**Kick-off: four-wheeled research rover with camera**

Our customer, a university robotics group, needs identical outdoor rovers so that several students can run navigation experiments at once. We'll build 5 a year. It is a premium research tool: reliability and repair come before price, but there is no money for moulds or dies. The maker is a small machining and sheet-metal shop with two fitters.

**Ground and driving**
- Paths, grass and gravel, with rain showers; no washing or wading.
- At least 0.9 m/s on the flat, a 15° grass slope, and turning on the spot on tarmac.
- All four wheels stay on the ground with any one of them on a 100 mm kerb. Ground clearance is at least 60 mm.
- It must hold on the 15° slope with its power off.

**Size and load**
- It travels upright in a crate of 650 × 650 × 550 mm inside, ready to run.
- Two people lift it: 40 kg at most.
- It carries 5 kg of the group's equipment on top.

**Supply**
- 24 V, able to deliver 340 W on a climb, and 2 h of mixed field work.
- One person swaps the batteries outdoors without tools.
- A stop button must cut drive power without relying on software.

**Sensors the group already uses**
- Colour camera module, 40 × 56 × 48 mm plus lens. It must turn 150° to each side and look from 25° down to 80° up, at 50°/s or faster.
- Laser scanner, 50 mm square and 70 mm high, with a round 43 mm neck. Its 240° view must stay free.
- Three forward ultrasonic sensors with M18 × 1 bodies.
- Satellite receiver with compass, 28 × 40 × 18 mm, with open sky above it.

Students must be able to reach the electronics and adjust or replace drive parts with hand tools.

The designer's answer:

**1. Loads from the ground**

I size for 45 kg, the 40 kg limit plus payload, or 441 N.
- Climbing 15° takes 114 N, plus about 43 N of rolling drag on grass (a tenth of the wheel load): 157 N.
- Turning on the spot scrubs the tyres sideways. With friction of 0.7 and a 314 mm wheelbase, the resisting moment is 0.7 × 441 × 0.157 = 48 N m. Over a 494 mm track and a 125 mm wheel radius, that is 12.3 N m a side. Turning, not climbing, sizes the drive.
- For a kerb drop I allow 800 N on one wheel, 1.8 times the full weight.

**2. Four wheels on two rockers**

Six 250 mm wheels would need at least 750 mm of length, and the crate has 650. Steered wheels add four steering drives to turn on the spot. Four fixed wheels, driven as two sides, need neither.

A rigid chassis lifts a wheel when one stands on a kerb. Instead, each side's wheels sit on a rocker that pivots 181 mm above the ground, and a differential bar keeps the body at the rockers' mean angle. A 100 mm kerb tilts one rocker by asin(100/314) = 18.6° against the other, so each moves 9.3° from the body. The stops allow 15°.

**3. One motor a side, inside the pivot**

Hub motors would each need a whole side's torque for the moment when one wheel has all the grip: four large drives instead of two. A motor fixed to the body would turn the wheels whenever the rocker moved. So the motor rides on the rocker, on its pivot axis, with its 52 mm reducer inside a hollow pivot of 58 mm bore. The two motors end 16 mm apart in the middle of the body.

- Torque: 0.45 N m × 20 × 0.85 × 2 × 0.97 = 14.8 N m a side, against 12.3 needed.
- Speed: 3200 / 40 = 80 rpm, or 1.05 m/s.
- Brake: 0.6 N m × 40 = 24 N m a side, against 7.1 to hold the slope.

Two toothed belts, 9 mm wide, run side by side in a housing 28 mm thick. They need no oil, as a chain would. One wheel taking a side's rated torque puts 14.8 / 0.0414 = 360 N in its belt. At the driver's limit of 30 N m it is 725 N, and the belt is rated at 800 N.

The axles are C45, 20 mm, in bearings 34.5 mm apart. The wheel's middle overhangs the outer bearing by 36 mm: 800 × 36 / 753 mm³ = 38 MPa, against a yield of about 300.

**4. Holding the body level**

The pivots run in 70 × 90 bearings. A split lever, clamped in a groove of each pivot, works a link at 50 mm radius. Both links meet the bar, which turns on one shoulder screw in the front cross member.

Payload at the lid's end gives 50 N × 0.242 m = 12 N m, only 240 N at this screw. The kerb drop governs: 800 × 157 / 50 = 2.5 kN in each link, so 5 kN on the screw. The links pull 14 mm above the member, which makes a 70 N m tipping moment. Tightened to 30 N m, the M10 thread clamps with about 15 kN, which holds 15 kN × 6 mm = 90 N m. That member is 40 mm wide; the rear one, with no such screw, is 22.

**5. A welded box with a lift-off lid**

The body is 5052 sheet: a 2.5 mm tub, 4 mm side walls and a 5 mm top frame. Rebates 1 mm deep in the walls locate the other pieces for welding, so five a year need no large fixture.

The 4 mm lid lies on foam, with spacers that set its squeeze. Switches and sockets sit in a bay sunk 30 mm into it; of these, only the stop button rises above the lid, by 7 mm. Two pipes drain the bay through the floor.

The payload screws down to four M5 nuts, pressed into the lid from below at the corners of a 250 × 100 mm rectangle between the camera head and the bay. Tape could let go on a kerb or a wet slope and drop 5 kg on a foot. The nuts are closed at the bottom, so no rain gets in; their screws should reach 8 mm below the lid's top.

**6. Camera above the scanner**

Side by side, the 140 mm turntable and the 50 mm scanner would use 190 mm of lid length. I stack them. The scanner stands through the lid, and a wedge in its 120° blind sector carries the camera head, whose base clears the scanner by 3 mm.

- Pan: 0.25 N m × 5.1 × 0.9 = 1.1 N m. A 1.6 kg head, 20 mm out of balance on a 15° slope, needs 0.08 N m.
- Tilt: 0.12 N m × 5 × 0.9 = 0.5 N m. A 0.4 kg camera, 10 mm out of balance, needs 0.04 N m.

Both run at 60°/s. A 24-way slip ring carries the 22 wires, so none twist in the spindle. A slope on the turntable's front lets the camera look down. The receiver goes on a side mast.

**7. Supply and stop**

Two 12 V, 9 Ah lead batteries hold 216 Wh. Strapped together, they slide in behind a front hatch with two hand knobs. The stop button opens a contactor, which cuts the drive rail, drops the brakes and opens the driver's enable line.

The battery leads run back along the floor. Signal leads run higher, clear of the differential. Everything wired to the lid, apart from the antennas, ends in two plugs on the rear cross member; slack lets the lid rise 180 mm to reach them, once it is shifted to the right, clear of the mast's box.

**Making, at five a year**
- Laser-cut and bent 5052: body, lid, hatch, trays. Bend radii and flat blanks set their shape.
- Milled 6061: rocker cases, head pieces, camera box. Pockets need corner radii a cutter can reach.
- Turned aluminium and steel: pivots, hubs, axles, housings. Pulleys and hubs are then broached for keys.
- Sawn bar and tube: cross members, drain pipes, mast.
- Printed ASA: mast head, receiver box, battery terminal cover.
- Bought: motors with reducers and brakes, belts, bearings, seals, tyres, electronics, connectors.

**Assembly**
1. Weld the shell, bore its walls for the pivot seats and coat it.
2. Fit latch blocks, sonars, bumper and pivot seats.
3. Build each rocker on the bench; tension its belts through ports in the closed cover.
4. Slide the rockers in, clamp their levers from above, and fit stops and differential.
5. Fit trays, electronics and drain pipes.
6. Press the payload's nuts into the lid. Build the camera head, mount it and the scanner on the lid, plug in and screw down.
7. Add mast, wheels and batteries. Test the stop with the wheels raised.

**Check against the brief**
- Crate: met; 578 long, 569 wide, 496 high over bumper, tyres and antenna.
- Mass: met on paper. The design figure is 30 kg, but adding up the pieces points nearer 34; to be weighed.
- Speed: met, 1.05 m/s. Slope and turning: met by calculation; climbing takes 9.8 of 14.8 N m a side, with 17% of torque in hand when turning.
- Kerb contact: met, 9.3° of 15°. Clearance: met, 73 mm under the rocker ends.
- Holding on the slope: met by calculation.
- Payload: met; 50 N bends a plain 4 mm plate of this size about 0.2 mm. Four M5 screws hold it to the lid; 1.8 times its weight, as in the kerb drop, is 90 N, or 23 N a screw.
- 340 W: met; 14.2 A through a 30 A fuse, but for no more than 38 minutes.
- 2 h: to be tested. It allows 108 W on average, less what lead batteries lose at that rate. Brakes, computer and sensors take about 40 W, and level grass at full speed 56 W at the motor shafts, before the motors' own losses. The group's mix must be asked for and its average worked out before release; the pack may have to grow.
- Camera: met; ±170°, 30° down, 90° up, 60°/s. Scanner view: met; the wedge takes 79° of the 120° blind sector.
- Ultrasonic sensors and receiver: met; only a thin antenna rises higher than the receiver's box.
- Battery swap: met; two hand knobs, one plug and a 5 kg pack. Hardware stop: met; the button breaks the contactor's coil circuit.
- Service with hand tools: met, but a wheel must come off before its belt can be tensioned, and a worn wheel pulley is changed together with its axle.
- Rain: to be tested. The hatch has no seal, so that the batteries can vent.
- Cost: not costed; no made piece needs a mould or die of its own.

Weak spots: the belts have only a tenth in hand at peak torque, before pretension. The differential screw's 90 against 70 N m depends on correct tightening. In a kerb drop, the 4 mm dowel that keys each lever would see about 300 MPa in shear if the clamp gave no help. Before release, pretension must be added to the belts' 725 N and, past 800 N, both the driver's limit and the brake's torque lowered; the screw needs a wider shoulder if its loosest tightening clamps with under 11.7 kN; the unhardened dowel must become a hardened one. All three then need a drop or stall test.

design.py (build123d, millimetres) builds the pieces and their assembly, and ends with product, the parts list, where each made piece names the folder of its shop programs. Its other words: bodies: what moves as one, the first standing still; joins: how the copies of a body hold; joints: a tree, each at 0 in the pose drawn; after: joints that move first; stops: copies that meet at the end of a range; loops: pins that close a linkage; couples: gears, screws, belts and cables; rolls: how it runs on the floor; cables: drawn only; order: each copy with the way it comes from, and how far; show: about six seconds of the product at work; comes_out: pulls right out; along: threaded on before the wire is fixed; carries: the load of its use; yearly: how many are made in a year; spec: the ratings, loads, sizes and flows of such a product; drives: what moves each axis; tools: tool points with their payload. Part 1 of 4:

FILE: design.py
"""Four-wheeled research rover: rocker chassis with belt drives, pan-tilt camera, scanner, sonars and a receiver mast.
x points to the rover's left, y to its rear. Side and cheek pieces have their z along the axle, pointing outward."""
from math import acos, atan2, cos, degrees, dist, hypot, pi, radians, sin, sqrt, tan

from build123d import *


# ---- Screws and fits
PITCH = {2: 0.4, 2.5: 0.45, 3: 0.5, 4: 0.7, 5: 0.8, 6: 1, 8: 1.25, 10: 1.5}
CORE = {2: 1.6, 2.5: 2.05, 3: 2.5, 4: 3.3, 5: 4.2, 6: 5, 8: 6.8, 10: 8.5}
CLEAR = {2: 2.4, 2.5: 2.9, 3: 3.4, 4: 4.5, 5: 5.5, 6: 6.6}
SINK = 2.24  # head of an ISO 10642 screw, in diameters
SLIP, SEAT, PRESS = 0.04, 0.01, 0.03  # off or on the shaft: sliding, at a ball bearing, in a hub
GRIP = 0.02  # off a bore that grips an outer ring or a dowel; where a ring is to slide out for service, its bore has SEAT more
LEAD = 0.5  # lead-in chamfer
DOWEL_TRAVEL = 1  # a slot in which a dowel only clocks a piece is so much longer than the dowel is thick
STANDOFF_HOLE = {3: 4.2, 4: 7.1}

# ---- Chassis; heights ending in _H are above the body's underside
TYRE_R, TYRE_W, TYRE_X, WHEELBASE = 125, 75, 247, 314
BODY_W, BODY_L, BODY_H, FLOOR_Z = 330, 496, 166, 106
TUB_T, SIDE_T, FRAME_T, CHIN_R, EDGE_R, TOP_R = 2.5, 4, 5, 20, 3, 4
WALL_X, INNER_X, FRONT_Y = BODY_W / 2, BODY_W / 2 - SIDE_T, -BODY_L / 2
TUB_H = BODY_H - FRAME_T
WALL_STEP, STEP_PLAY = 1, 0.15  # tub, frame and cross members sit this deep in the side walls, which jig the shell for welding
SPAN_X = INNER_X + WALL_STEP
PIVOT_H = 75
PIVOT_Z = FLOOR_Z + PIVOT_H
AXLE = (WHEELBASE / 2, TYRE_R - PIVOT_Z)  # from the pivot
ROCK = 15
OPENING = (282, 448)  # in the top frame
SONAR_XS, SONAR_H, SONAR_D, BEZEL_T, BEZEL_L, BEZEL_THREAD = (-115, 0, 115), 141, 42, 3, 12, 25
HATCH_W, HATCH_H, HATCH_T, HATCH_UNDER = 234, 88, 2, 36
DOOR_W, DOOR_H, DOOR_UNDER = 198, 80, 26  # the opening behind the hatch
KNOB_X, KNOB_H, KNOB_D, KNOB_L = 107, 55, 25, 15
LATCH_SCREWS = [(-239, 54), (-233, 9)]  # y, height
LATCH_T, LATCH_LEG, LATCH_ARM, LATCH_TOP = 17.5, 12, 18, 64
DRAIN_AT, DRAIN_D = (-213, 13), 12
BUMPER_D, BUMPER_WALL, BUMPER_H, BUMPER_OFF = 20, 1.5, 104, 38
BUMPER_MID, BUMPER_END, BUMPER_SWEEP, BUMPER_R = 308, 40, 14, 60
LUG_X, LUG_T, LUG_H, LUG_L, LUG_SCREW = 146, 12, 44, 34, 15
MEMBER_Y, MEMBER_W, MEMBER_T = 75, 22, 12
FRONT_MEMBER_W = 40  # the front cross member alone holds the body level, by the differential's pin

# ---- Lid
LID_W, LID_L, LID_T, LID_R = 320, 484, 4, 6
GASKET_T, GASKET_GAP, LID_SPACER_D = 4.5, 3, 8  # spacers hold the foam at a third's squeeze
LID_Z = FLOOR_Z + BODY_H + GASKET_GAP
LID_TOP = LID_Z + LID_T
LID_SCREWS = [(s * 150, y) for s in (1, -1) for y in (-206, -69, 69, 206)] + [(x, s * 233) for s in (1, -1) for x in (-123, -43, 43, 123)]
RING_R, DISC_D, DISC_T = 56, 126, 5  # the ring of screws that holds the gyroscope's disc
BAY_AT, BAY_W, BAY_L = (62.5, 139), 145, 142
BAY_DEPTH, BAY_T = 30, 2
BAY_DRAINS, PIPE_D, PIPE_WALL, PIPE_Z, PIPE_HOLE, PIPE_GROMMET_HOLE = [(16, 77), (125, 200)], 12, 2, 104, 12.3, 15  # in opposite corners
DRAIN_HOLE, PIPE_SEAL_D, PIPE_SEAL_T, PIPE_SQUEEZE, GROMMET_HOLE = 8, 16, 4, 1, 9
BAY_Z = LID_Z - BAY_DEPTH
BAY_DEVICES = {"stop": (24, 128), "main": (104, 100), "charge": (62, 94), "serial": (30, 186), "network": (104, 180)}
PANEL_THREAD, PANEL_HOLE, PANEL_SEAL_T, PANEL_SEAL_GAP = 22, 22.3, 1, 0.8  # each device's nut squeezes its seal by a fifth
ANTENNA_AT, SMA_HOLE, SMA_RELIEF, SMA_NUT_T = (143, 225), 6.5, 18, 2
PAYLOAD_AT, CLINCH_HOLE, CLINCH_NUT = (125, 50), 6.35, (8.7, 9.6, 1.4)  # blind M5 nuts under the lid: diameter, height, shank
SCANNER_Y, SCANNER_HOLE, SCANNER_NECK, SCANNER_W, SCANNER_H, SCANNER_SCREW, SCANNER_SEAL_T = -187, 44, 43, 50, 34, 20, 3
BRACKET_W, BRACKET_T, BRACKET_YS = 68, 2, (-212, -159, -112)  # shelf's end, web, flange's end

# ---- Side units; stations ending in _X are distances from the centre plane
SEAT_D, SEAT_T, SEAT_SPIGOT, SEAT_END_X, SEAT_PCD = 150, 7.5, 100, 131, 130
PIVOT_BEARING, PIVOT_BEARING_XS = (70, 90, 10), (SEAT_END_X, 154)  # 6814
PIVOT_FLANGE, PIVOT_FLANGE_X, PIVOT_BORE, PIVOT_PILOT = 140, 173, 58, 60
PIVOT_SHOULDER, PIVOT_SEAL_W, PIVOT_SEAL_SUNK = 75, 8, 0.3  # shaft seal 75 x 90 x 8, in the outer bearing's bore
LEVER_T, LEVER_R, LEVER_RELIEF, LEVER_BORE, LEVER_D, PIVOT_COLLAR = 12, 50, 1.5, 66, 76, 3
LEVER_GAP, LEVER_EAR, LEVER_SCREW, LEVER_PIN = 0.5, (50, 10), 44.5, (4, 10)  # each half stands off the middle, so that the screws clamp
LEVER_ROOM = 0.4  # to each wall of the pivot's groove, so that the lever seats on the bearing alone
LEVER_X, LEVER_WEB = SEAT_END_X - LEVER_T, LEVER_T - LEVER_RELIEF
STOP_X, STOP_D, STOP_H, ARM_REACH, ARM_DEPTH = LEVER_X + LEVER_WEB / 2, 20, 10, 88, 18  # the rockers' stops, under the cross members
BALL_W, BAR_T, BAR_W = 9, 15, 32
BAR_END_T, BAR_END_ROOM = 8, 13  # the bar's ends are stepped down, so that the links pull within the length of its bush
BUSH_D, BUSH_CHAMFER = 14, 0.8  # ISO 3547, as long as the bar is thick; the bore's chamfer leads it in
SHOULDER_D, SHOULDER_L, SHOULDER_THREAD, SHOULDER_HEAD = 12, 16, (10, 16), (18, 9)  # the bar's screw, ISO 7379
BAR_WASHER = (SHOULDER_THREAD[0], 16, 1.5)  # the bar's screw, at 30 N m, clamps this DIN 988 ring to a masked spot of the front member
LINK_X, LINK_Z = LEVER_X - BALL_W / 2, PIVOT_Z + LEVER_R
BAR_Z = LINK_Z - BALL_W / 2 - BAR_END_T
MEMBER_Z = BAR_Z - BAR_WASHER[2] - MEMBER_T
CASE_X, CASE_FLOOR, COVER_X, COVER_T = 178, 3, 203, 3
ROCKER_TOP, ROCKER_BOTTOM, CASE_WALL = (29, 45), (30, -67), 7.5
ROCKER_KNEE, ROCKER_END_R = (95, 17), 52  # behind the tyres
CASE_BAND, CASE_TONGUE = 27, (19, -37)  # solid metal for the pivot's screws
CASE_SCREW_R, CASE_SCREW_ANGLES = 46, (50, 130, 255, 285)
BELT_X = (CASE_X + CASE_FLOOR + COVER_X) / 2  # the plane between the two belts
BELT_PITCH, BELT_W, BELT_BACK, SMALL_TEETH, LARGE_TEETH = 5, 9, 1.9, 26, 52  # 5MGT
GROOVE_R, GROOVE_DEPTH, GROOVE_FLARE, TOOTH_TIP_R, PITCH_LINE = 1.5, 2, 10, 0.5, 0.57  # the 5MGT groove, 4 across its rounded mouth
SMALL_R, LARGE_R = (n * BELT_PITCH / (2 * pi) - PITCH_LINE for n in (SMALL_TEETH, LARGE_TEETH))
SMALL_FACE, LARGE_FACE, LARGE_L, LARGE_HOLE_D, LARGE_HOLE_R = 10.5, 10, 21, 18, 27
IDLER_AT, ROLLER, IDLER_BOSS, IDLER_PORT = (78, -51), (17, 30, 10), 14, 20  # 3903; here it takes up a belt of 540
ECCENTRIC, ECCENTRIC_L, COLLAR_L, ECCENTRIC_SUNK = 3, 21.8, 11.4, 4.4  # half a turn changes the belt's way by 2.3
INNER_BEARING, INNER_BEARING_X, CASE_BOSS, CASE_BOSS_X = (17, 30, 7), 173, 42, 170  # 6903
OUTER_BEARING, OUTER_BEARING_X = (20, 42, 12), 205  # 6004
HOUSING_D, HOUSING_END_X, HOUSING_SPIGOT, HOUSING_FLANGE, HOUSING_FLANGE_T, HOUSING_PCD = 50, 223, 48, 66, 5, 58
AXLE_D, AXLE_END_X, AXLE_SEAL, AXLE_BORE = 20, 257.5, (25, 35, 5), (9, 56)
AXLE_KEY, AXLE_KEY_XS, DRIVE_KEY = (6, 18), (BELT_X, 242), (4, 22)  # DIN 6885 A: width, length
REDUCER_D, REDUCER_X, REDUCER_PILOT, REDUCER_PCD, DRIVE_D, DRIVE_END_X, REDUCTION = 52, 171, 32, 40, 12, 211.8, 20
MOTOR_X, BRAKE_X, ENCODER_X, MOTOR_END_X = 116, 44, 22, 8  # where each begins, going inward
TAIL_BEARING = (12, 24, 6)  # 6901
CAP_W, CAP_H, CAP_T, CAP_PILOT, CAP_SCREW = 50, 80, 15, 40, (20.5, 35.5)
CAP_X = COVER_X + COVER_T
PULLEY_ROOM = (50, 1.5)  # in the cover, for the small pulley's flange
BLOCK_W, BLOCK_LOW, BLOCK_HIGH, BLOCK_L, BLOCK_EAR, BLOCK_EAR_T = 100, 56, 87, 57, 10, 3  # heights from the pivot
BLOCK_SCREWS = [(s * 55, y) for s in (1, -1) for y in (68, 83)]
BLOCK_BOLTS = [(s * 43.5, 70) for s in (1, -1)]  # from inside
CROSS_NUT_AT, CROSS_NUT_D, CROSS_NUT_L, BUFFER_X, BUFFER_D, BUFFER_H = (32, 71), 16, 40, 192, 16, 6  # these back up the stops, a degree later

# ---- Wheels; RIM_ sizes along the axle are from the tyre's middle
RIM_SEAT_R, RIM_HALF, RIM_FLANGE_R, RIM_FLANGE_T = 50.8, 25, 63, 6  # 4 inch rim, 50 wide
RIM_WEB, RIM_SPLIT, RIM_DISH_R, RIM_BOLT_R = 8, 11, 45, 38
INNER_WEB, INNER_WALL, INNER_FLANGE_T, HUB_FLANGE_T, HUB_HOLE_D, HUB_HOLE_R = 4, 2.5, 4, 8, 16, 34
HUB_D, HUB_X, HUB_L, HUB_FLANGE, HUB_CAP_D, HUB_CAP_T, HUB_SCREW_R = 46, 226, 40, 90, 48, 7, 18
VALVE_R, VALVE_D, VALVE_Z, VALVE_WAY, VALVE_HOLE, CHUCK_ROOM = 38, 7.7, 13, 9, 11, 20  # TR87 bent Schrader valve
WHEEL_PHASES = (-15, 25, -15, 25)  # where the valves stand: left front, left rear, right rear, right front
TREAD_PITCHES, TREAD_DEPTH, TREAD_CROWN_R, TREAD_ROW_ANGLE, KNOB_SPAN, KNOB_ARM = 48, 4, 34, 12, 11.5, 5.2

# ---- Camera head
HEAD_Y, WEDGE_H, WEDGE_NOSE, WEDGE_EAR, WEDGE_EAR_R = -155, 33, (18, -5), (57, 51), 9
WEDGE_BOLT, LEAD_HOLE_Y, LEAD_HOLE_D = (24, 27), 12, 16  # from the pan axis
BASE_D, BASE_T = 136, 5
BASE_Z = LID_TOP + WEDGE_H
POST_Z = BASE_Z + BASE_T
POST_D, POST_H, POST_PILOT, POST_NECK, POST_PCD = 64, 19, 44, 46, 55
PAN_BEARING, PAN_BEARING_ZS = (25, 37, 7), (1, 12)  # 6805, above the base
PAN_MODULE, PAN_TEETH, PAN_PINION, PAN_FACE, PAN_PINION_FACE = 1, 92, 18, 6, 7
PAN_CENTRES = PAN_MODULE * (PAN_TEETH + PAN_PINION) / 2
PLATTER_D, PLATTER_H, PLATTER_TOP = 140, 40.5, 358
PLATTER_BORE, PLATTER_STEP, PLATTER_RECESS, PLATTER_T = 132, 17, 108, 5
BEVEL_Y, BEVEL_ANGLE = -59, 30  # the slope that lets the camera look down
SPINDLE_BORE, SPINDLE_FLANGE, SPINDLE_PILOT, SPINDLE_SCREW, WINDOW_Z = 14, 74, 30, (-30, 11), 343
SLIP_RING_D, SLIP_RING_ZS, STUB_D, STUB_FLATS = 15.5, (-1, 20), 5, 4  # the capsule lies in the spindle; a fork in the base holds its stub
RISER_AT, LINER_D, LINER_L = (50, 20), 11, 7  # the leads' lined way from the spindle into the cheeks
SECTOR_SCREW, SECTOR_T, SECTOR_RS, STOP_PIN_R, STOP_PIN_SUNK, HOME_R, HOME_L = (41, -46), 4, (45, 65), 60, 6, 51, 20
PAN_MOTOR_D, PAN_MOTOR_L, PAN_MOTOR_SUNK, PAN_MOTOR_SCREW, PINION_Z, PINION_L, PINION_SCREW_Z, PINION_ROOM = 20, 44, 2, 7.5, 329.5, 20.5, 14.5, 21
PINION_BEARING, PINION_PLATE_SCREW = (10, 15, 4), (-4, 15.3)  # 6700, next to the pinion's teeth
PINION_PLATE_Z = PLATTER_TOP - PLATTER_STEP - PINION_BEARING[2]
TILT_H = 55
TILT_Z = PLATTER_TOP + TILT_H
CHEEK_X, CHEEK_T, CHEEK_W, CHEEK_TOP, CHEEK_SHOULDER, CHEEK_FOOT = 39, 5, 76, (13, 30), 8, 25
CHEEK_SCREWS = [(s * 33, y) for s in (1, -1) for y in (-1, -44)]
CHEEK_OUT_X, CHEEK_SEAT_X, CHEEK_CONE = CHEEK_X + CHEEK_T, 59, 16
CHEEK_ROOMS, CHEEK_ROOM_R = [(44, 21, 48), (56, 10, 61), (28, 14, 61), (28, 9, 66)], 5.5  # width, top, reach
TILT_BEARING = (10, 19, 5)  # 6800
TILT_MODULE, TILT_TEETH, TILT_PINION, TILT_FACE, TILT_GEAR_X, TILT_FLAT = 0.5, 90, 18, 3, 40.5, 3.8
TILT_GEAR_BORE, TILT_PINION_BORE, TILT_PINION_FACE, TILT_SHAFT = (TILT_BEARING[0] + 0.03, TILT_FLAT + 0.02), (3.03, 1.02), 3.5, (3, 1)  # diameter, flat
TILT_CENTRES = TILT_MODULE * (TILT_TEETH + TILT_PINION) / 2
MOTOR_PLATE_T, TILT_MOTOR_D, TILT_MOTOR_L, TILT_MOTOR_SCREW, TILT_HOME_AT = 2, 26, 19, 9.5, (-22, -21)
TILT_PIN_R, TILT_PIN_ANGLE, HORN_TOP = 16, 120, 5.7  # the pin meets the motor plate's horns 3 degrees past the range
MOTOR_PLATE_SCREWS = [(s * x, y) for s in (1, -1) for x, y in ((19, -32), (10, -46))]
CAMERA_W, CAMERA_L, CAMERA_LID_T, CAMERA_LID_SCREW = 62, 82, 3, (27.5, 37.5)
CAMERA_SIDE, CAMERA_WALL, TRUNNION_PCD, MODULE_SCREW = 4, 3, 19, 18
LENS_Z, LENS_BEZEL_D, LENS_BEZEL_T, LENS_BORE, LENS_SCREW_R = 2, 54, 5, 31, 22

# ---- Mast
MAST_AT, MAST_D, MAST_WALL, MAST_FOOT_Z, MAST_TOP_Z = (182, 87), 20, 1.5, 248, 416
SOCKET_W, SOCKET_Z, SOCKET_H, SOCKET_EAR, SOCKET_SCREW, SOCKET_LEAD_Z = 26, 232, 34, 10, (18, 11), 240
MAST_SCREW_Z, MAST_CLAMP_Z = 252, 259.5  # a screw through socket and tube finds the compass's heading, and a set screw clamps the tube
WEEP_HOLE = 5  # in the socket's floor: rain that runs down the mast leaves here, below the way into the body
MAST_PLUG_Z, MAST_PLUG_D = 300, 5
MAST_HEAD_L, MAST_HEAD_W, MAST_HEAD_H, MAST_HEAD_SCREW = 54, 36, 30, 19
BOX_L, BOX_W, BOX_Z, BOX_BASE_H, BOX_LID_H, BOX_WALL, BOX_CHAMFER, BOX_DRAFT = 105, 58, 431, 18, 28, 2.4, 4, 1.5
BOX_SCREW, BOX_LEAD_X = (45, 20), 37
TAPE_T = 0.4

# ---- Batteries and electronics
BATTERY, TERMINAL_H, TERMINAL_AT = (94, 151, 65), 6, (60, 16)  # 12 V 9 Ah, 100 over its tabs, lying on its side
PACK_GAP, PACK_WALL, PACK_LEAD_Y = 16, 3, 3.5  # one behind the other, their terminals toward each other inside a cover
PACK_L = 2 * BATTERY[0] + PACK_GAP
STANDOFF_H = 6
TRAY_W, TRAY_FRONT, TRAY_T, TRAY_LIP, TRAY_Z, TRAY_WINDOW = 196, -216, 1.5, 30, FLOOR_Z + STANDOFF_H, (44, 140)
GUIDE_X, GUIDE_YS, GUIDE_HS, GUIDE_RETURN = BATTERY[1] / 2 + 1, (-37, 15, 83), (11, 70), 12  # low at first, then folded over the pack
TRAY_SCREWS = [(s * 90, y) for s in (1, -1) for y in (-184, -46)]
LINK_FUSE = (30, 12, 20)  # between the batteries
PACK_SOCKET, PACK_PLUG, PACK_SOCKET_X, PACK_SOCKET_SCREW, NOSE_L = (14, 24, 20), (18, 14, 18), 89, 6, 7  # just behind the hatch
STRAP_W, STRAP_T, STRAP_X, PAD, PAD_SQUEEZE = 25, 1.2, 45, (100, 12, 10), 2.5  # the hatch's foam strip presses on the pack with about 80 N
PACK_Y = FRONT_Y + PAD[2] - PAD_SQUEEZE + PACK_L / 2
TRAY_BACK = PACK_L / 2 + STRAP_T + TRAY_T
DECK_W, DECK_L, DECK_Y, DECK_T, POWER_Z, DECK_RISE = 270, 125, 157.5, 2, FLOOR_Z + STANDOFF_H, 60
DECK_Z = POWER_Z + DECK_T + DECK_RISE
DECK_POSTS = [(s * x, y) for s in (1, -1) for x, y in ((127, 103), (100, 212))]
# x, y, length, width, height and turn of each unit
POWER_UNITS = {"driver": (0, 165, 100, 80, 28, 0), "contactor": (92, 140, 36, 36, 40, 0), "12 V": (-92, 135, 40, 36, 20, 0), "5 V": (-92, 183, 40, 36, 20, 0),
               "chopper": (89, 184, 36, 26, 24, 0)}
DECK_UNITS = {"computer": (-78, 158, 76, 92, 32, 0), "router": (28, 198, 66, 36, 22, 0), "fuses": (107, 150, 64, 36, 26, 90)}
GYRO = (0, 0, 38, 38, 18, 0)
LID_SOCKETS = {"bay": (-96, MEMBER_Y, 30, 18, 14, 0), "head": (-42, MEMBER_Y, 24, 18, 14, 0)}  # on the rear cross member
LID_PLUG_H, CLIP, CLIP_WALL, LOOM_X, SONAR_LANE_X = 18, (20, 12, 16), 2, -100, -20
LID_CLIP_YS, BAY_CLIP_AT, HEAD_CONNECTOR, HEAD_CONNECTOR_AT = (-110, -10, 90), (20, 157), (30, 10, 7), (-62, HEAD_Y + LEAD_HOLE_Y)
UNIT_EAR, UNIT_FOOT = 10, 2
BOARD_AT, BOARD_W, BOARD_L, BOARD_T, BOARD_HOLE, BOARD_Z = (28, 134), 100, 70, 1.6, (45, 30), DECK_Z + 8
BOARD_PLUGS = {"sonar right": (-33, -29), "sonar middle": (-21, -29), "sonar left": (-9, -29), "gyro": (3, -29), "pan": (17, -29), "tilt": (33, -29),
               "supply": (-34, 29), "computer": (-24, 29), "driver": (-13, 29), "stop": (-3, 29), "contactor": (7, 29), "pan home": (24, 29), "tilt home": (36, 29)}

UP = (Align.CENTER, Align.CENTER, Align.MIN)
DOWN = (Align.CENTER, Align.CENTER, Align.MAX)
CUT = Mode.SUBTRACT


# ---- Sketches and features that several pieces share
def polar(r, angle, centre=(0, 0)):
    return (centre[0] + r * cos(radians(angle)), centre[1] + r * sin(radians(angle)))


def toward(a, b, length):
    return tuple(p + (q - p) * length / dist(a, b) for p, q in zip(a, b))


def tangent(point, centre, r, hand):
    """Where a line from the point touches the circle; hand 1 passes it on the left."""
    return polar(r, degrees(atan2(point[1] - centre[1], point[0] - centre[0]) - hand * acos(r / dist(point, centre))), centre)


def both(points):
    """The points and their mirror images across x = 0."""
    return [(s * x, y) for s in (1, -1) for x, y in points]


def corners(x, y):
    return both([(x, y), (x, -y)])


def section(points):
    """Half section of a turned piece through (radius, z); a third number chamfers that corner."""
    outline = []
    for before, here, after in zip(points[-1:] + points, points, points[1:] + points[:1]):
        outline += [toward(here[:2], near[:2], here[2]) for near in (before, after)] if len(here) > 2 else [here]
    with BuildSketch(Plane.XZ) as sketch:
        Polygon(*outline, align=None)
    return sketch.sketch


def strip(plane, points, thickness, radius):
    """Section of a bent sheet about its middle line, with that inner radius."""
    with BuildSketch(plane) as sketch:
        with BuildLine():
            FilletPolyline(*points, radius=radius + thickness / 2)
        trace(line_width=thickness)
    return sketch.sketch


def tapped(size, depth):
    """A blind tapped hole at each location, with the tap drill's run-on and point."""
    core, end = CORE[size] / 2, depth + 2 * PITCH[size]
    tool = Solid.revolve(section([(0, 0), (size / 2, 0), (size / 2, -depth), (core, -depth), (core, -end), (0, -end - 0.6 * core)]).face(), 360, Axis.Z)
    add(tool, mode=CUT)


def sunk(size, depth):
    """A countersunk clearance hole at each location."""
    r, head = CLEAR[size] / 2, SINK * size / 2
    add(Solid.revolve(section([(0, 0), (head, 0), (r, r - head), (r, -depth), (0, -depth)]).face(), 360, Axis.Z), mode=CUT)


def bore(d, depth, lead=0):
    """A flat-bottomed bore at each location, with a lead-in."""
    mouth = [(d / 2 + lead, 0), (d / 2, -lead)] if lead else [(d / 2, 0)]
    add(Solid.revolve(section([(0, 0), *mouth, (d / 2, -depth), (0, -depth)]).face(), 360, Axis.Z), mode=CUT)


def above(z):
    return Plane.XY.offset(z)


def below(z):
    """The underside at z, with x and y as seen from above but for the sign of y."""
    return Plane((0, 0, z), x_dir=(1, 0, 0), z_dir=(0, 0, -1))


def under(points):
    return [(x, -y) for x, y in points]


def keyway(bore_d, width, length):
    """DIN 6885 keyway in a hub, toward +x, up from z = 0."""
    Box(keyway_reach(bore_d, width), width, length, align=(Align.MIN, Align.CENTER, Align.MIN), mode=CUT)


def keyway_reach(bore_d, width):
    return bore_d / 2 + width / 2 - 0.2


def keyseat(shaft_d, key, z):
    """The seat of a key in a shaft, on its +x side."""
    with BuildSketch(Plane((shaft_d / 2, 0, z), x_dir=(0, 0, 1), z_dir=(1, 0, 0))) as sketch:
        SlotOverall(key[1], key[0])
    extrude(sketch.sketch, -keyseat_depth(key), mode=CUT)


def keyseat_depth(key):
    return key[0] / 2 + 0.5


def flatted(d, flat):
    """A round section with a flat toward +x."""
    with BuildSketch() as sketch:
        Circle(d / 2)
        with Locations((flat, 0)):
            Rectangle(d, d, align=(Align.MIN, Align.CENTER), mode=CUT)
    return sketch.sketch


def gear(module, teeth):
    """Involute spur gear of 20 degrees with a tooth on +x; each gear gives 0.06 module of backlash."""
    pitch_r = module * teeth / 2
    base_r, root_r, tip_r = pitch_r * cos(radians(20)), pitch_r - 1.25 * module, pitch_r + module
    involute = lambda r: sqrt(r * r - base_r * base_r) / base_r - acos(base_r / r)
    half = lambda r: degrees((pi / 2 - 0.06) * module / (2 * pitch_r) + involute(pitch_r) - involute(max(r, base_r)))
    foot_r = max(root_r, base_r)
    flank = (foot_r, (foot_r + tip_r) / 2 - 0.1 * module, tip_r)
    edges = []
    for at in (k * 360 / teeth for k in range(teeth)):
        edges += [Edge.make_three_point_arc(*(polar(r, at + s * half(r)) for r in flank)) for s in (-1, 1)]
        edges += [Edge.make_line(polar(root_r, at + s * half(foot_r)), polar(foot_r, at + s * half(foot_r))) for s in (-1, 1) if foot_r > root_r]
        edges += [Edge.make_line(polar(tip_r, at - half(tip_r)), polar(tip_r, at + half(tip_r))),
                  Edge.make_line(polar(root_r, at + half(foot_r)), polar(root_r, at + 360 / teeth - half(foot_r)))]
    return Face(Wire(edges))


def groove(tip_r):
    """One groove of a 5MGT pulley, on +x: a round bottom, flared flanks, and a radius where each meets the outside diameter."""
    centre = (tip_r - GROOVE_DEPTH + GROOVE_R, 0)
    foot = polar(GROOVE_R, 90 + GROOVE_FLARE, centre)
    beside = polar(TOOTH_TIP_R, 90 + GROOVE_FLARE, foot)
    ahead = beside[0] * cos(radians(GROOVE_FLARE)) + beside[1] * sin(radians(GROOVE_FLARE))
    flank = sqrt(ahead ** 2 + (tip_r - TOOTH_TIP_R) ** 2 - hypot(*beside) ** 2) - ahead
    top, tip = polar(flank, GROOVE_FLARE, foot), toward((0, 0), polar(flank, GROOVE_FLARE, beside), tip_r)
    with BuildSketch() as sketch:
        with BuildLine():
            RadiusArc((centre[0] - GROOVE_R, 0), foot, GROOVE_R)
            Line(foot, top)
            RadiusArc(top, tip, -TOOTH_TIP_R)
            Polyline(tip, (tip_r + 4, tip[1]), (tip_r + 4, 0))
            mirror(about=Plane.XZ)
        make_face()
    return sketch.sketch


def grooves(tip_r, teeth):
    """With a tooth on +x."""
    return [Rot(0, 0, (k + 0.5) * 360 / teeth) * face for face in groove(tip_r).faces() for k in range(teeth)]


def rocker_outline(inset=0):
    with BuildSketch() as sketch:
        with BuildLine():
            Polyline((0, ROCKER_TOP[1]), ROCKER_TOP, ROCKER_KNEE, END_TOP)
            ThreePointArc(END_TOP, polar(ROCKER_END_R, 0, AXLE), END_BOTTOM)
            Polyline(END_BOTTOM, ROCKER_BOTTOM, (0, ROCKER_BOTTOM[1]))
            mirror(about=Plane.YZ)
        make_face()
        fillet([v for v in sketch.vertices() if dist((abs(v.X), v.Y), ROCKER_BOTTOM) < 0.01], 12)
        if inset:
            offset(amount=-inset, kind=Kind.INTERSECTION)
    return sketch.sketch


def on_rocker_edge(start, end, hand, length):
    """A point in the case's wall, that far along a slope; hand 1 is an upper one."""
    inward = degrees(atan2(end[1] - start[1], end[0] - start[0])) - 90 * hand
    return tuple(round(v, 1) for v in polar(COVER_SCREW_INSET, inward, toward(start, end, length)))


def collar_half(hand):
    """The half of the lever's collar above (1) or below (-1) the pivot's axis, with the raised ring that holds the inner bearing."""
    Cylinder(LEVER_D / 2 - 0.5, LEVER_T, align=UP)
    Hole(LEVER_BORE / 2)
    split(bisect_by=Plane((0, hand * LEVER_GAP, 0), z_dir=(0, hand, 0)))


def cheek_outline():
    with BuildSketch() as sketch:
        half = [(CHEEK_W / 2, -TILT_H), (CHEEK_W / 2, CHEEK_SHOULDER), CHEEK_TOP]
        Polygon(*half, *[(-x, y) for x, y in half[::-1]], align=None)
        fillet(sketch.vertices().filter_by_position(Axis.Y, 0, CHEEK_SHOULDER + 1), 14)
        fillet(sketch.vertices().group_by(Axis.Y)[-1], 5)
    return sketch.sketch


def wedge_outline():
    touch = tangent(WEDGE_NOSE, WEDGE_EAR, WEDGE_EAR_R, -1)
    back = polar(WEDGE_EAR_R, 90, WEDGE_EAR)
    with BuildSketch() as sketch:
        with BuildLine():
            Polyline((0, WEDGE_NOSE[1]), WEDGE_NOSE, touch)
            ThreePointArc(touch, polar(WEDGE_EAR_R, 20, WEDGE_EAR), back)
            Line(back, (0, back[1]))
            mirror(about=Plane.YZ)
        make_face()
    return sketch.sketch


def frame_opening():
    with BuildSketch() as sketch:
        Rectangle(*OPENING)
        with Locations(both([ANTENNA_AT])):
            Circle(SMA_RELIEF / 2)
    return sketch.sketch


def box_profile(grow=0):
    """End view of the mast box, from its underside; it is widest where the halves meet."""
    wide, top = BOX_W / 2 + grow, BOX_BASE_H + BOX_LID_H + grow
    narrow = wide - BOX_DRAFT
    half = [(narrow - BOX_CHAMFER, -grow), (narrow, BOX_CHAMFER - grow), (wide, BOX_BASE_H), (narrow, top - BOX_CHAMFER), (narrow - BOX_CHAMFER, top)]
    return half + [(-y, z) for y, z in half[::-1]]


def unit_screws(unit):
    """Where an electronic unit's feet are screwed down."""
    x, y, length, width, _, turn = unit
    feet = corners((length + UNIT_EAR) / 2, width / 2 - 8) if width > 50 else both([((length + UNIT_EAR) / 2, 0)])
    return [(x - b, y + a) if turn else (x + a, y + b) for a, b in feet]


COVER_SCREW_INSET = 4
END_TOP, END_BOTTOM = tangent(ROCKER_KNEE, AXLE, ROCKER_END_R, 1), tangent(ROCKER_BOTTOM, AXLE, ROCKER_END_R, -1)
COVER_SCREWS = both([on_rocker_edge(ROCKER_TOP, ROCKER_KNEE, 1, 7), on_rocker_edge(ROCKER_KNEE, END_TOP, 1, 35), on_rocker_edge(ROCKER_BOTTOM, END_BOTTOM, -1, 8),
                     *(polar(ROCKER_END_R - COVER_SCREW_INSET, angle, AXLE) for angle in (10, -100))])
COVER_DOWELS = both([polar(ROCKER_END_R - COVER_SCREW_INSET, -50, AXLE)])
CASE_SCREWS = [polar(CASE_SCREW_R, angle) for angle in CASE_SCREW_ANGLES]
IDLER_SCREWS = both([(IDLER_AT[0] + ECCENTRIC, IDLER_AT[1])])
SEAT_SCREWS = [polar(SEAT_PCD / 2, angle) for angle in range(0, 360, 60)]
HOUSING_SCREWS = [polar(HOUSING_PCD / 2, angle) for angle in range(45, 360, 90)]
REDUCER_SCREWS = [polar(REDUCER_PCD / 2, angle) for angle in range(45, 360, 90)]
RIM_BOLTS = [polar(RIM_BOLT_R, angle) for angle in range(45, 360, 90)]
HUB_SCREWS = [polar(HUB_SCREW_R, angle) for angle in range(45, 360, 90)]
RING_SCREWS = [polar(RING_R, angle) for angle in range(30, 360, 60)]
POST_SCREWS = [polar(POST_PCD / 2, angle) for angle in range(45, 360, 90)]
TRUNNION_SCREWS = [polar(TRUNNION_PCD / 2, angle) for angle in range(90, 360, 120)]
LENS_SCREWS = [polar(LENS_SCREW_R, angle) for angle in range(90, 360, 120)]
SPINDLE_SCREWS = [SPINDLE_SCREW, (-SPINDLE_SCREW[0], -SPINDLE_SCREW[1])]
RISERS = [RISER_AT, (-RISER_AT[0], -RISER_AT[1])]
SCANNER_SCREWS = [(s * SCANNER_SCREW, SCANNER_Y + s * SCANNER_SCREW) for s in (1, -1)]
WEDGE_BOLTS = both([(WEDGE_BOLT[0], HEAD_Y + WEDGE_BOLT[1])])
LUG_SCREWS = both([(LUG_X, BUMPER_H + s * LUG_SCREW) for s in (1, -1)])
SOCKET_SCREWS = [(MAST_AT[1] + y, SOCKET_Z + SOCKET_H / 2 + z) for y, z in corners(*SOCKET_SCREW)]
BOARD_SCREWS = [(BOARD_AT[0] + x, BOARD_AT[1] + y) for x, y in corners(*BOARD_HOLE)]
PINION_PLATE_SCREWS = [(PINION_PLATE_SCREW[0], s * PINION_PLATE_SCREW[1]) for s in (1, -1)]
PACK_SOCKET_SCREWS = [(PACK_SOCKET_X, TRAY_FRONT + PACK_SOCKET[1] / 2 + s * PACK_SOCKET_SCREW) for s in (1, -1)]
LID_SOCKET_SCREWS = [p for unit in LID_SOCKETS.values() for p in unit_screws(unit)]
TILT_PIN = polar(TILT_PIN_R, TILT_PIN_ANGLE)
WINDOW_ANGLE = degrees(atan2(RISER_AT[1], RISER_AT[0]))


# ---- Body
def make_tub():
    middle = BODY_L / 2 - TUB_T / 2
    with BuildPart() as tub:
        extrude(strip(Plane.YZ, [(-middle, TUB_H), (-middle, TUB_T / 2), (middle, TUB_T / 2), (middle, TUB_H)], TUB_T, CHIN_R - TUB_T), SPAN_X, both=True)
        with Locations((0, FRONT_Y, 0)):
            Box(DOOR_W, 2 * DOOR_UNDER, 2 * DOOR_H, mode=CUT)
        with Locations(Plane.XZ.offset(-FRONT_Y)):
            with Locations([(x, SONAR_H) for x in SONAR_XS]):
                bore(BEZEL_THREAD + 0.3, TUB_T)
            with Locations(both([(KNOB_X, KNOB_H)])):
                bore(CLEAR[6], TUB_T)
            with Locations(LUG_SCREWS):
                bore(CLEAR[5], TUB_T)
        with Locations(TRAY_SCREWS + DECK_POSTS):
            Hole(STANDOFF_HOLE[4] / 2)
        with Locations(BAY_DRAINS):
            Hole(PIPE_GROMMET_HOLE / 2)
    return tub.part


def make_side_wall(hand):
    """hand 1 is the left wall, which also carries the mast."""
    with BuildPart() as wall:
        with BuildSketch() as outline:
            Rectangle(BODY_L, BODY_H, align=(Align.CENTER, Align.MIN))
            top = outline.vertices().group_by(Axis.Y)[-1]
            fillet(outline.vertices().group_by(Axis.Y)[0], CHIN_R)
            fillet(top, TOP_R)
        extrude(amount=SIDE_T)
        fillet(wall.edges().group_by(Axis.Z)[-1], EDGE_R)
        edge = TUB_T + STEP_PLAY
        with BuildSketch() as land:
            with Locations((0, edge)):
                Rectangle(BODY_L - 2 * edge, TUB_H - STEP_PLAY - edge, align=(Align.CENTER, Align.MIN))
            fillet(land.vertices().group_by(Axis.Y)[0], CHIN_R - edge)
            for y, width in ((-MEMBER_Y, FRONT_MEMBER_W), (MEMBER_Y, MEMBER_W)):
                with Locations((hand * y, MEMBER_Z + MEMBER_T / 2 - FLOOR_Z)):
                    Rectangle(width + 2 * STEP_PLAY, MEMBER_T + 2 * STEP_PLAY, mode=CUT)
                    with Locations(corners(width / 2 - 1, MEMBER_T / 2 - 1)):
                        Circle(2, mode=CUT)
        extrude(outline.sketch - land.sketch, WALL_STEP, mode=CUT)
        with Locations((0, PIVOT_H, SIDE_T)):
            Hole(SEAT_SPIGOT / 2)
            with Locations(SEAT_SCREWS + BLOCK_BOLTS):
                Hole(CLEAR[5] / 2)
            with Locations(BLOCK_SCREWS):
                Hole(3 / 2)
        with Locations([(hand * y, h, SIDE_T) for y, h in LATCH_SCREWS]):
            sunk(4, SIDE_T)
        with Locations((hand * DRAIN_AT[0], DRAIN_AT[1])):
            Hole(DRAIN_D / 2)
        if hand > 0:
            with Locations([(y, z - FLOOR_Z) for y, z in SOCKET_SCREWS]):
                Hole(3 / 2)
            with Locations((MAST_AT[1], SOCKET_LEAD_Z - FLOOR_Z)):
                Hole(GROMMET_HOLE / 2)
    return wall.part


def make_left_wall():
    return make_side_wall(1)


def make_right_wall():
    return make_side_wall(-1)


def make_top_frame():
    with BuildPart() as frame:
        Box(2 * SPAN_X, BODY_L, FRAME_T, align=UP)
        fillet(frame.edges().filter_by(Axis.X).group_by(Axis.Z)[-1], TOP_R)
        extrude(frame_opening(), FRAME_T, mode=CUT)
        with Locations(LID_SCREWS):
            Hole(4 / 2)
    return frame.part


def make_front_member():
    """Carries the differential and the rockers' front stops."""
    with BuildPart() as member:
        Box(2 * SPAN_X, FRONT_MEMBER_W, MEMBER_T, align=UP)
        Hole(SHOULDER_THREAD[0] / 2)
        with Locations(both([(STOP_X, 0)])):
            Hole(6 / 2)
    return member.part


def make_cross_member():
    """Carries the rockers' rear stops, the lid's sockets and a drain pipe."""
    with BuildPart() as member:
        Box(2 * SPAN_X, MEMBER_W, MEMBER_T, align=UP)
        for d, places in ((6, both([(STOP_X, MEMBER_Y)])), (3, LID_SOCKET_SCREWS), (PIPE_HOLE, BAY_DRAINS[:1])):
            with Locations([(x, y - MEMBER_Y) for x, y in places]):
                Hole(d / 2)
    return member.part


def make_latch_block(hand):
    """From the corner of side wall and front wall; hand 1 is the left block."""
    reach, low = INNER_X - DOOR_W / 2 - 1, TUB_T + 1
    with BuildPart() as block:
        with BuildSketch(Plane.XZ):
            Polygon((0, low), (0, LATCH_TOP), (-reach, LATCH_TOP), (-reach, LATCH_TOP - LATCH_ARM), (-LATCH_LEG, LATCH_TOP - LATCH_ARM), (-LATCH_LEG, low), align=None)
        extrude(amount=LATCH_T, dir=(0, 1, 0))
        fillet(block.edges().filter_by(Axis.Y).sort_by_distance((-LATCH_LEG, 0, LATCH_TOP - LATCH_ARM))[0], 8)
        fillet(block.edges().filter_by(Axis.X).group_by(Axis.Z)[0].sort_by(Axis.Y)[0], LATCH_T - 0.5)
        with Locations(Plane.XZ), Locations((KNOB_X - INNER_X, KNOB_H)):
            bore(6, LATCH_T)
        with Locations(Plane.YZ), Locations([(y - FRONT_Y - TUB_T, h) for y, h in LATCH_SCREWS]):
            tapped(4, 8)
        if hand < 0:
            mirror(about=Plane.YZ, mode=Mode.REPLACE)
    return block.part


def make_left_latch_block():
    return make_latch_block(1)


def make_right_latch_block():
    return make_latch_block(-1)


def make_hatch():
    """From the tub's lower front edge. It has no seal, so that the batteries can vent."""
    off = -HATCH_T / 2
    with BuildPart() as hatch:
        extrude(strip(Plane.YZ, [(off, HATCH_H), (off, off), (HATCH_UNDER, off)], HATCH_T, CHIN_R), HATCH_W / 2, both=True)
        with Locations(Plane.XZ), Locations(both([(KNOB_X, KNOB_H)])):
            Hole(CLEAR[6] / 2)
    return hatch.part


def make_hatch_pad():
    with BuildPart() as pad:
        with BuildSketch():
            RectangleRounded(PAD[0], PAD[1], 3)
        extrude(amount=PAD[2])
    return pad.part


def make_knob():
    with BuildPart() as knob:
        revolve(section([(0, -16), (3, -16, 0.8), (3, -2.5), (2.3, -2.5), (2.3, 0), (9, 0, 0.3), (9, 7), (KNOB_D / 2, 7, LEAD), (KNOB_D / 2, KNOB_L, 0.8), (0, KNOB_L)]), Axis.Z)
    return knob.part


def make_sonar_bezel():
    """Tapped M18 x 1 for the sonar; M25 x 1.5 for its nut."""
    r = BEZEL_THREAD / 2
    with BuildPart() as bezel:
        revolve(section([(9, -BEZEL_L), (r, -BEZEL_L, 1.2), (r, -2.5), (r - 1.1, -2.5), (r - 1.1, 0), (SONAR_D / 2, 0), (SONAR_D / 2, BEZEL_T, 1.2), (9, BEZEL_T)]), Axis.Z)
    return bezel.part


def bumper_path():
    """The tube's centre line, from the right end's tip to the left's."""
    bend = (BUMPER_MID / 2 + BUMPER_R * tan(radians(BUMPER_SWEEP / 2)), 0)
    tip = polar(BUMPER_END + bend[0] - BUMPER_MID / 2, BUMPER_SWEEP, bend)
    return [(-tip[0], tip[1]), (-bend[0], 0), bend, tip]


def make_bumper():
    with BuildPart() as bumper:
        with BuildLine() as path:
            FilletPolyline(*bumper_path(), radius=BUMPER_R)
        with BuildSketch(Plane(path.wire() @ 0, z_dir=path.wire() % 0)):
            Circle(BUMPER_D / 2)
            Circle(BUMPER_D / 2 - BUMPER_WALL, mode=CUT)
        sweep(path=path.wire())
    return bumper.part


def make_bumper_lug():
    """x points away from the front wall."""
    with BuildPart() as lug:
        with BuildSketch() as outline:
            Rectangle(LUG_L, LUG_H, align=(Align.MIN, Align.CENTER))
            fillet(outline.vertices().group_by(Axis.X)[-1], 19)
            with Locations((BUMPER_OFF, 0)):
                Circle(BUMPER_D / 2 + 0.05, mode=CUT)
        extrude(amount=LUG_T / 2, both=True)
        with Locations(Plane.ZY), Locations((0, LUG_SCREW), (0, -LUG_SCREW)):
            tapped(5, 11)
    return lug.part


def make_lid():
    with BuildPart() as lid:
        with BuildSketch():
            RectangleRounded(LID_W, LID_L, LID_R)
        extrude(amount=LID_T)
        fillet(lid.edges().group_by(Axis.Z)[-1], EDGE_R)
        with BuildSketch():
            with Locations(BAY_AT):
                RectangleRounded(BAY_W, BAY_L, 5)
            with Locations((0, SCANNER_Y)):
                Circle(SCANNER_HOLE / 2)
            with Locations((0, HEAD_Y + LEAD_HOLE_Y)):
                Circle(LEAD_HOLE_D / 2)
            with Locations(WEDGE_BOLTS):
                Circle(CLEAR[5] / 2)
            with Locations(both([ANTENNA_AT])):
                Circle(SMA_HOLE / 2)
            with Locations(corners(*PAYLOAD_AT)):
                Circle(CLINCH_HOLE / 2)
        extrude(amount=LID_T, mode=CUT)
        with Locations(above(LID_T)):
            with Locations(LID_SCREWS + [(RING_R, 0)]):
                sunk(4, LID_T)
            with Locations(RING_SCREWS):
                sunk(5, LID_T)
    return lid.part


def make_lid_gasket():
    with BuildPart() as gasket:
        with BuildSketch():
            RectangleRounded(LID_W - 2, LID_L - 2, LID_R)
            add(frame_opening(), mode=CUT)
            with Locations(LID_SCREWS):
                Circle(LID_SPACER_D / 2 + 0.1, mode=CUT)
        extrude(amount=GASKET_T)
    return gasket.part


def make_scanner_seal():
    with BuildPart() as seal:
        Cylinder(SCANNER_W / 2, SCANNER_SEAL_T, align=UP)
        Hole(SCANNER_NECK / 2)
    return seal.part


def make_bay():  # its corners are welded shut; the beads are left off
    """The sunken switch panel; two pipes drain it through the body's floor."""
    with BuildPart() as bay:
        for plane, span, length in ((Plane.XZ, BAY_W, BAY_L), (Plane.YZ, BAY_L, BAY_W)):
            half = (span + BAY_T) / 2
            extrude(strip(plane, [(-half, BAY_DEPTH), (-half, BAY_T / 2), (half, BAY_T / 2), (half, BAY_DEPTH)], BAY_T, BAY_T), length / 2 - BAY_T, both=True)
        with Locations([(x - BAY_AT[0], y - BAY_AT[1]) for x, y in BAY_DEVICES.values()]):
            Hole(PANEL_HOLE / 2)
        with Locations([(x - BAY_AT[0], y - BAY_AT[1]) for x, y in BAY_DRAINS]):
            Hole(DRAIN_HOLE / 2)
    return bay.part


def make_drain_pipe():
    """Stands in the body; the lid comes down on it with a foam ring, and lifts off it freely."""
    with BuildPart() as pipe:
        Cylinder(PIPE_D / 2, BAY_Z - PIPE_SEAL_T + PIPE_SQUEEZE - PIPE_Z, align=UP)
        Hole(PIPE_D / 2 - PIPE_WALL)
    return pipe.part


def make_pipe_seal():
    with BuildPart() as seal:
        Cylinder(PIPE_SEAL_D / 2, PIPE_SEAL_T, align=UP)
        Hole(DRAIN_HOLE / 2)
    return seal.part


def make_gyro_disc():
    with BuildPart() as disc:
        with BuildSketch():
            Circle(DISC_D / 2)
            with Locations((0, 35), (0, -35)):
                SlotOverall(56, 22, mode=CUT)
        extrude(amount=DISC_T)
        for size, places in ((5, RING_SCREWS), (4, [(RING_R, 0)]), (3, unit_screws(GYRO))):
            with Locations(places):
                Hole(size / 2)
    return disc.part


def make_scanner_bracket():
    """Hangs from the lid's underside, at z = 0."""
    end, web, back = (y - HEAD_Y for y in BRACKET_YS)
    shelf = -SCANNER_H - 1.5 * BRACKET_T
    with BuildPart() as bracket:
        extrude(strip(Plane.YZ, [(end, shelf), (web, shelf), (web, -BRACKET_T / 2), (back, -BRACKET_T / 2)], BRACKET_T, BRACKET_T), BRACKET_W / 2, both=True)
        for d, places in ((CLEAR[5], WEDGE_BOLTS), (CLEAR[3], SCANNER_SCREWS), (LEAD_HOLE_D, [(0, HEAD_Y + LEAD_HOLE_Y)])):
            with Locations([(x, y - HEAD_Y) for x, y in places]):
                Hole(d / 2)
    return bracket.part


def make_battery_tray():
    """From the middle of the pack, which slides in under the guides' folded tops as far as the lip."""
    (start, rise, end), (low, high) = GUIDE_YS, GUIDE_HS
    side, top, floor = GUIDE_X + TRAY_T / 2, high - TRAY_T / 2, TRAY_T / 2
    with BuildPart() as tray:
        extrude(strip(Plane.YZ, [(TRAY_FRONT - PACK_Y, floor), (TRAY_BACK - floor, floor), (TRAY_BACK - floor, TRAY_LIP)], TRAY_T, TRAY_T), TRAY_W / 2, both=True)
        with Locations(both([(GUIDE_X - TRAY_T + 20, (start + end) / 2)])):
            Box(40, end - start + 4, 2 * TRAY_T, mode=CUT)
        for half, y0, y1 in (([(side, floor), (side, low)], start, rise), ([(side, floor), (side, top), (GUIDE_X + TRAY_T - GUIDE_RETURN, top)], rise, end)):
            extrude(strip(Plane.XZ.offset(-(y0 + y1) / 2), [(-x, z) for x, z in half[::-1]] + half, TRAY_T, TRAY_T), (y1 - y0) / 2, both=True)
        with BuildSketch():
            with Locations((0, (TRAY_FRONT - PACK_Y + TRAY_BACK) / 2)):
                RectangleRounded(*TRAY_WINDOW, 8)
        extrude(amount=TRAY_T, mode=CUT)
        for d, places in ((CLEAR[4], TRAY_SCREWS), (CLEAR[3], PACK_SOCKET_SCREWS)):
            with Locations([(x, y - PACK_Y) for x, y in places]):
                Hole(d / 2)
    return tray.part


def make_terminal_cover():
    """The straps draw both batteries against this frame, which shuts in their terminals, link and fuse."""
    _, length, height = BATTERY
    with BuildPart() as cover:
        with BuildSketch(Plane.XZ):
            RectangleRounded(length, height, 4)
            RectangleRounded(length - 2 * PACK_WALL, height - 2 * PACK_WALL, 2, mode=CUT)
        extrude(amount=PACK_GAP / 2, both=True)
        with Locations(Plane.YZ.offset(length / 2)), Locations([(s * PACK_LEAD_Y, s * TERMINAL_AT[1]) for s in (1, -1)]):
            bore(4.5, PACK_WALL)
    return cover.part


def make_shelf(units, standoffs=()):
    """A window under each unit lets the air through."""
    with BuildPart() as shelf:
        with BuildSketch():
            RectangleRounded(DECK_W, DECK_L, 6)
            for x, y, length, width, _, turn in units.values():
                with Locations((x, y - DECK_Y)):
                    RectangleRounded(length - 12, width - 12, 4, rotation=turn, mode=CUT)
        extrude(amount=DECK_T)
        for d, places in ((CLEAR[4], DECK_POSTS), (3, [p for unit in units.values() for p in unit_screws(unit)]), (STANDOFF_HOLE[3], standoffs), (PIPE_HOLE, BAY_DRAINS[1:])):
            if places:
                with Locations([(x, y - DECK_Y) for x, y in places]):
                    Hole(d / 2)
    return shelf.part


def make_power_tray():
    return make_shelf(POWER_UNITS)


def make_computer_deck():
    return make_shelf(DECK_UNITS, BOARD_SCREWS)

def make_controller_board():
    with BuildPart() as board:
        Box(BOARD_W, BOARD_L, BOARD_T, align=UP)
        with Locations(corners(*BOARD_HOLE)):
            Hole(3.2 / 2)
    return board.part


# ---- Rockers and their differential
def make_pivot_seat():
    """z = 0 lies on the side wall."""
    r, spigot, end = (PIVOT_BEARING[1] - GRIP) / 2, (SEAT_SPIGOT - SLIP) / 2, SEAT_END_X - WALL_X
    inner, outer = PIVOT_BEARING_XS[0] + PIVOT_BEARING[2] - WALL_X, PIVOT_BEARING_XS[1] - WALL_X
    with BuildPart() as seat:
        revolve(section([(r, end, LEAD), (spigot, end, 1), (spigot, 0), (SEAT_D / 2, 0), (SEAT_D / 2, SEAT_T, 1), (r, SEAT_T, 1),
                         (r, outer), (r - 2.5, outer), (r - 2.5, inner), (r, inner)]), Axis.Z)
        with Locations(SEAT_SCREWS):
            Hole(5 / 2)
    return seat.part


def make_pivot():
    """z = 0 lies on the rocker case. It slides in its bearings; the lever, clamped in its groove, keeps the side unit in."""
    z = lambda x: x - CASE_X
    r, end, shoulder = (PIVOT_BEARING[0] - SEAT) / 2, z(LEVER_X - PIVOT_COLLAR), z(PIVOT_BEARING_XS[1] + PIVOT_BEARING[2])
    flange, wall, pilot, near, far = z(PIVOT_FLANGE_X), z(REDUCER_X), (PIVOT_PILOT - SLIP) / 2, z(LEVER_X - LEVER_ROOM), z(SEAT_END_X + LEVER_ROOM)
    with BuildPart() as pivot:
        revolve(section([(PIVOT_BORE / 2, end, LEAD), (r, end, 1), (r, near), (LEVER_BORE / 2, near), (LEVER_BORE / 2, far), (r, far), (r, shoulder),
                         (PIVOT_SHOULDER / 2, shoulder, 0.8), (PIVOT_SHOULDER / 2, flange),
                         (PIVOT_FLANGE / 2, flange, LEAD), (PIVOT_FLANGE / 2, 0, 1), (pilot, 0), (pilot, 1.5, LEAD), (12, 1.5),
                         (12, wall + 3.5), (REDUCER_PILOT / 2, wall + 3.5), (REDUCER_PILOT / 2, wall, LEAD), (PIVOT_BORE / 2, wall)]), Axis.Z)
        with Locations(above(1.5)), Locations(REDUCER_SCREWS):
            sunk(5, 1.5 - wall)
        with Locations(below(flange)), Locations(under(CASE_SCREWS)):
            sunk(5, -flange)
        with BuildSketch(Plane((0, r, z(STOP_X)), x_dir=(0, 0, 1), z_dir=(0, 1, 0))):  # the lever's dowel slides along it
            SlotOverall(LEVER_PIN[0] + DOWEL_TRAVEL, LEVER_PIN[0] + GRIP)
        extrude(amount=-r, mode=CUT)
    return pivot.part


def make_pivot_spacer():
    """Between the inner rings; its rib centres it in the seat until the pivot goes in."""
    r, length = PIVOT_BEARING[0] / 2, PIVOT_BEARING_XS[1] - PIVOT_BEARING_XS[0] - PIVOT_BEARING[2]
    with BuildPart() as spacer:
        revolve(section([(r + 0.1, 0), (r + 2.2, 0), (r + 2.2, 2), (r + 7, 2), (r + 7, 3.5), (r + 2.2, 3.5), (r + 2.2, length), (r + 0.1, length, LEAD)]), Axis.Z)
    return spacer.part


def make_lever():
    """Comes down into the pivot's groove, where its dowel clocks it. It is pushed against the bearing to take out the end play, and its two screws are driven from above."""
    with BuildPart() as lever:
        with BuildSketch() as outline:
            Circle(LEVER_D / 2)
            SlotCenterPoint((0, LEVER_R / 2), (0, LEVER_R), 18)
            fillet(outline.vertices().filter_by_position(Axis.Y, 30, LEVER_D / 2), 8)
            Rectangle(2 * LEVER_EAR[0], LEVER_EAR[1], align=(Align.CENTER, Align.MIN))
            fillet([v for v in outline.vertices() if abs(v.Y - LEVER_EAR[1]) < 0.01 and abs(v.X) < LEVER_SCREW], 3.5)
        extrude(amount=LEVER_WEB)
        collar_half(1)
        with Locations(Plane.XZ), Locations(both([(LEVER_SCREW, LEVER_WEB / 2)])):
            bore(CLEAR[5], LEVER_EAR[1])
        with Locations(Plane.XZ), Locations((0, LEVER_WEB / 2)):
            bore(LEVER_PIN[0] - GRIP, PIVOT_BORE / 2 + LEVER_PIN[1] + 0.5)
        with Locations((0, LEVER_R)):
            Hole(6 / 2)
    return lever.part


def make_lever_cap():
    """At the end of the rocker's range, one arm lies flat on a buffer under a cross member: 24 N m at 75 is 325 N."""
    face = lambda x: (MEMBER_Z - STOP_H - PIVOT_Z) / cos(radians(ROCK)) - x * tan(radians(ROCK))
    half = [((face(0) + LEVER_GAP) / tan(radians(ROCK)), -LEVER_GAP), (ARM_REACH, face(ARM_REACH)), (ARM_REACH, -ARM_DEPTH)]
    with BuildPart() as cap:
        with BuildSketch() as outline:
            Circle(LEVER_D / 2)
            Polygon(*half[::-1], *[(-x, y) for x, y in half], align=None)
            fillet([v for v in outline.vertices() if abs(v.Y + ARM_DEPTH) < 0.01], 6)
        extrude(amount=LEVER_WEB)
        collar_half(-1)
        with Locations(Plane.XZ.offset(ARM_DEPTH)), Locations(both([(LEVER_SCREW, LEVER_WEB / 2)])):
            bore(5, ARM_DEPTH)
    return cap.part


def make_differential_bar():
    with BuildPart() as bar:
        with BuildSketch() as outline:
            half = [(LINK_X + 9, -8), (LINK_X + 9, 8)]
            Polygon((0, -BAR_W / 2), *half, (0, BAR_W / 2), *[(-x, y) for x, y in half[::-1]], align=None)
            fillet(outline.vertices().filter_by(lambda v: abs(v.X) > LINK_X), 6)
        extrude(amount=BAR_T)
        with Locations(above(BAR_END_T)), Locations(both([(LINK_X, 0)])):
            Box(2 * BAR_END_ROOM, BAR_W, BAR_T, align=UP, mode=CUT)
        with Locations(above(BAR_T)):
            bore(BUSH_D, BAR_T, BUSH_CHAMFER)
        with Locations(both([(LINK_X, 0)])):
            Hole(6 / 2)
    return bar.part


def make_rocker_case():
    depth, boss = COVER_X - CASE_X, CASE_X - CASE_BOSS_X
    with BuildPart() as case:
        extrude(rocker_outline(), depth)
        with Locations(both([AXLE])):
            Cylinder(CASE_BOSS / 2, boss, align=DOWN)
        with Locations(IDLER_SCREWS):
            Cylinder(IDLER_BOSS / 2, boss, align=DOWN)
        with BuildSketch(above(CASE_FLOOR)) as pocket:
            add(rocker_outline(CASE_WALL))
            with Locations((0, CASE_BAND)):
                Rectangle(WHEELBASE, ROCKER_TOP[1], align=(Align.CENTER, Align.MIN), mode=CUT)
            with Locations((0, CASE_TONGUE[1])):
                Rectangle(2 * CASE_TONGUE[0], ROCKER_TOP[1], align=(Align.CENTER, Align.MAX), mode=CUT)
            fillet([v for v in pocket.sketch_local.vertices() if abs(v.X) < AXLE[0] / 2 and not CASE_TONGUE[0] + 1 < abs(v.X) < 40], 7.5)
        extrude(amount=depth, mode=CUT)
        with Locations(above(CASE_FLOOR)):
            with Locations(both([AXLE])):
                bore(INNER_BEARING[1] + SEAT, CASE_X + CASE_FLOOR - INNER_BEARING_X, LEAD)
                bore(INNER_BEARING[1] - 4, CASE_X + CASE_FLOOR - INNER_BEARING_X + 1)
            with Locations(IDLER_SCREWS):
                bore(4, CASE_FLOOR + boss)
        with Locations(above(depth)):
            bore(PIVOT_PILOT, depth)
            with Locations(COVER_SCREWS):
                tapped(3, 7)
            with Locations(COVER_DOWELS):
                bore(3 - GRIP, 7)
            with Locations(both([CAP_SCREW])):  # room for the tips of the cap's screws
                bore(CLEAR[3], 3)
        with Locations(below(0)), Locations(under(CASE_SCREWS)):
            tapped(5, 11)
    return case.part


def make_rocker_cover():
    """Sealed with liquid gasket. The belts are tensioned through its two ports, while it holds the axles in line."""
    with BuildPart() as cover:
        extrude(rocker_outline(), COVER_T)
        for d, places in ((HOUSING_SPIGOT, both([AXLE])), (CAP_PILOT, [(0, 0)]), (IDLER_PORT, IDLER_SCREWS), (3, corners(*CAP_SCREW)), (3 + GRIP, COVER_DOWELS[:1])):
            with Locations(places):
                Hole(d / 2)
        with BuildSketch():  # the second dowel lies in a slot that points at the first
            with Locations(COVER_DOWELS[1]):
                SlotOverall(3 + DOWEL_TRAVEL, 3 + GRIP)
        extrude(amount=COVER_T, mode=CUT)
        with Locations(below(0)):
            bore(*PULLEY_ROOM)
            with Locations(under(both([AXLE]))), Locations(HOUSING_SCREWS):
                sunk(3, COVER_T)
        with Locations(above(COVER_T)), Locations(COVER_SCREWS):
            sunk(3, COVER_T)
    return cover.part


def make_bearing_housing():
    """z = 0 lies on the rocker cover. Sealed with liquid gasket."""
    r, spigot, end, floor = (OUTER_BEARING[1] + SEAT) / 2, (HOUSING_SPIGOT - SLIP) / 2, HOUSING_END_X - CAP_X, OUTER_BEARING_X + OUTER_BEARING[2] - CAP_X
    with BuildPart() as housing:
        revolve(section([(r, -COVER_T, LEAD), (spigot, -COVER_T, LEAD), (spigot, 0), (HOUSING_FLANGE / 2, 0), (HOUSING_FLANGE / 2, HOUSING_FLANGE_T, LEAD),
                         (HOUSING_D / 2, HOUSING_FLANGE_T), (HOUSING_D / 2, end, 1), (AXLE_SEAL[1] / 2, end, LEAD), (AXLE_SEAL[1] / 2, floor), (r, floor)]), Axis.Z)
        with Locations(HOUSING_SCREWS):
            Hole(3 / 2)
    return housing.part
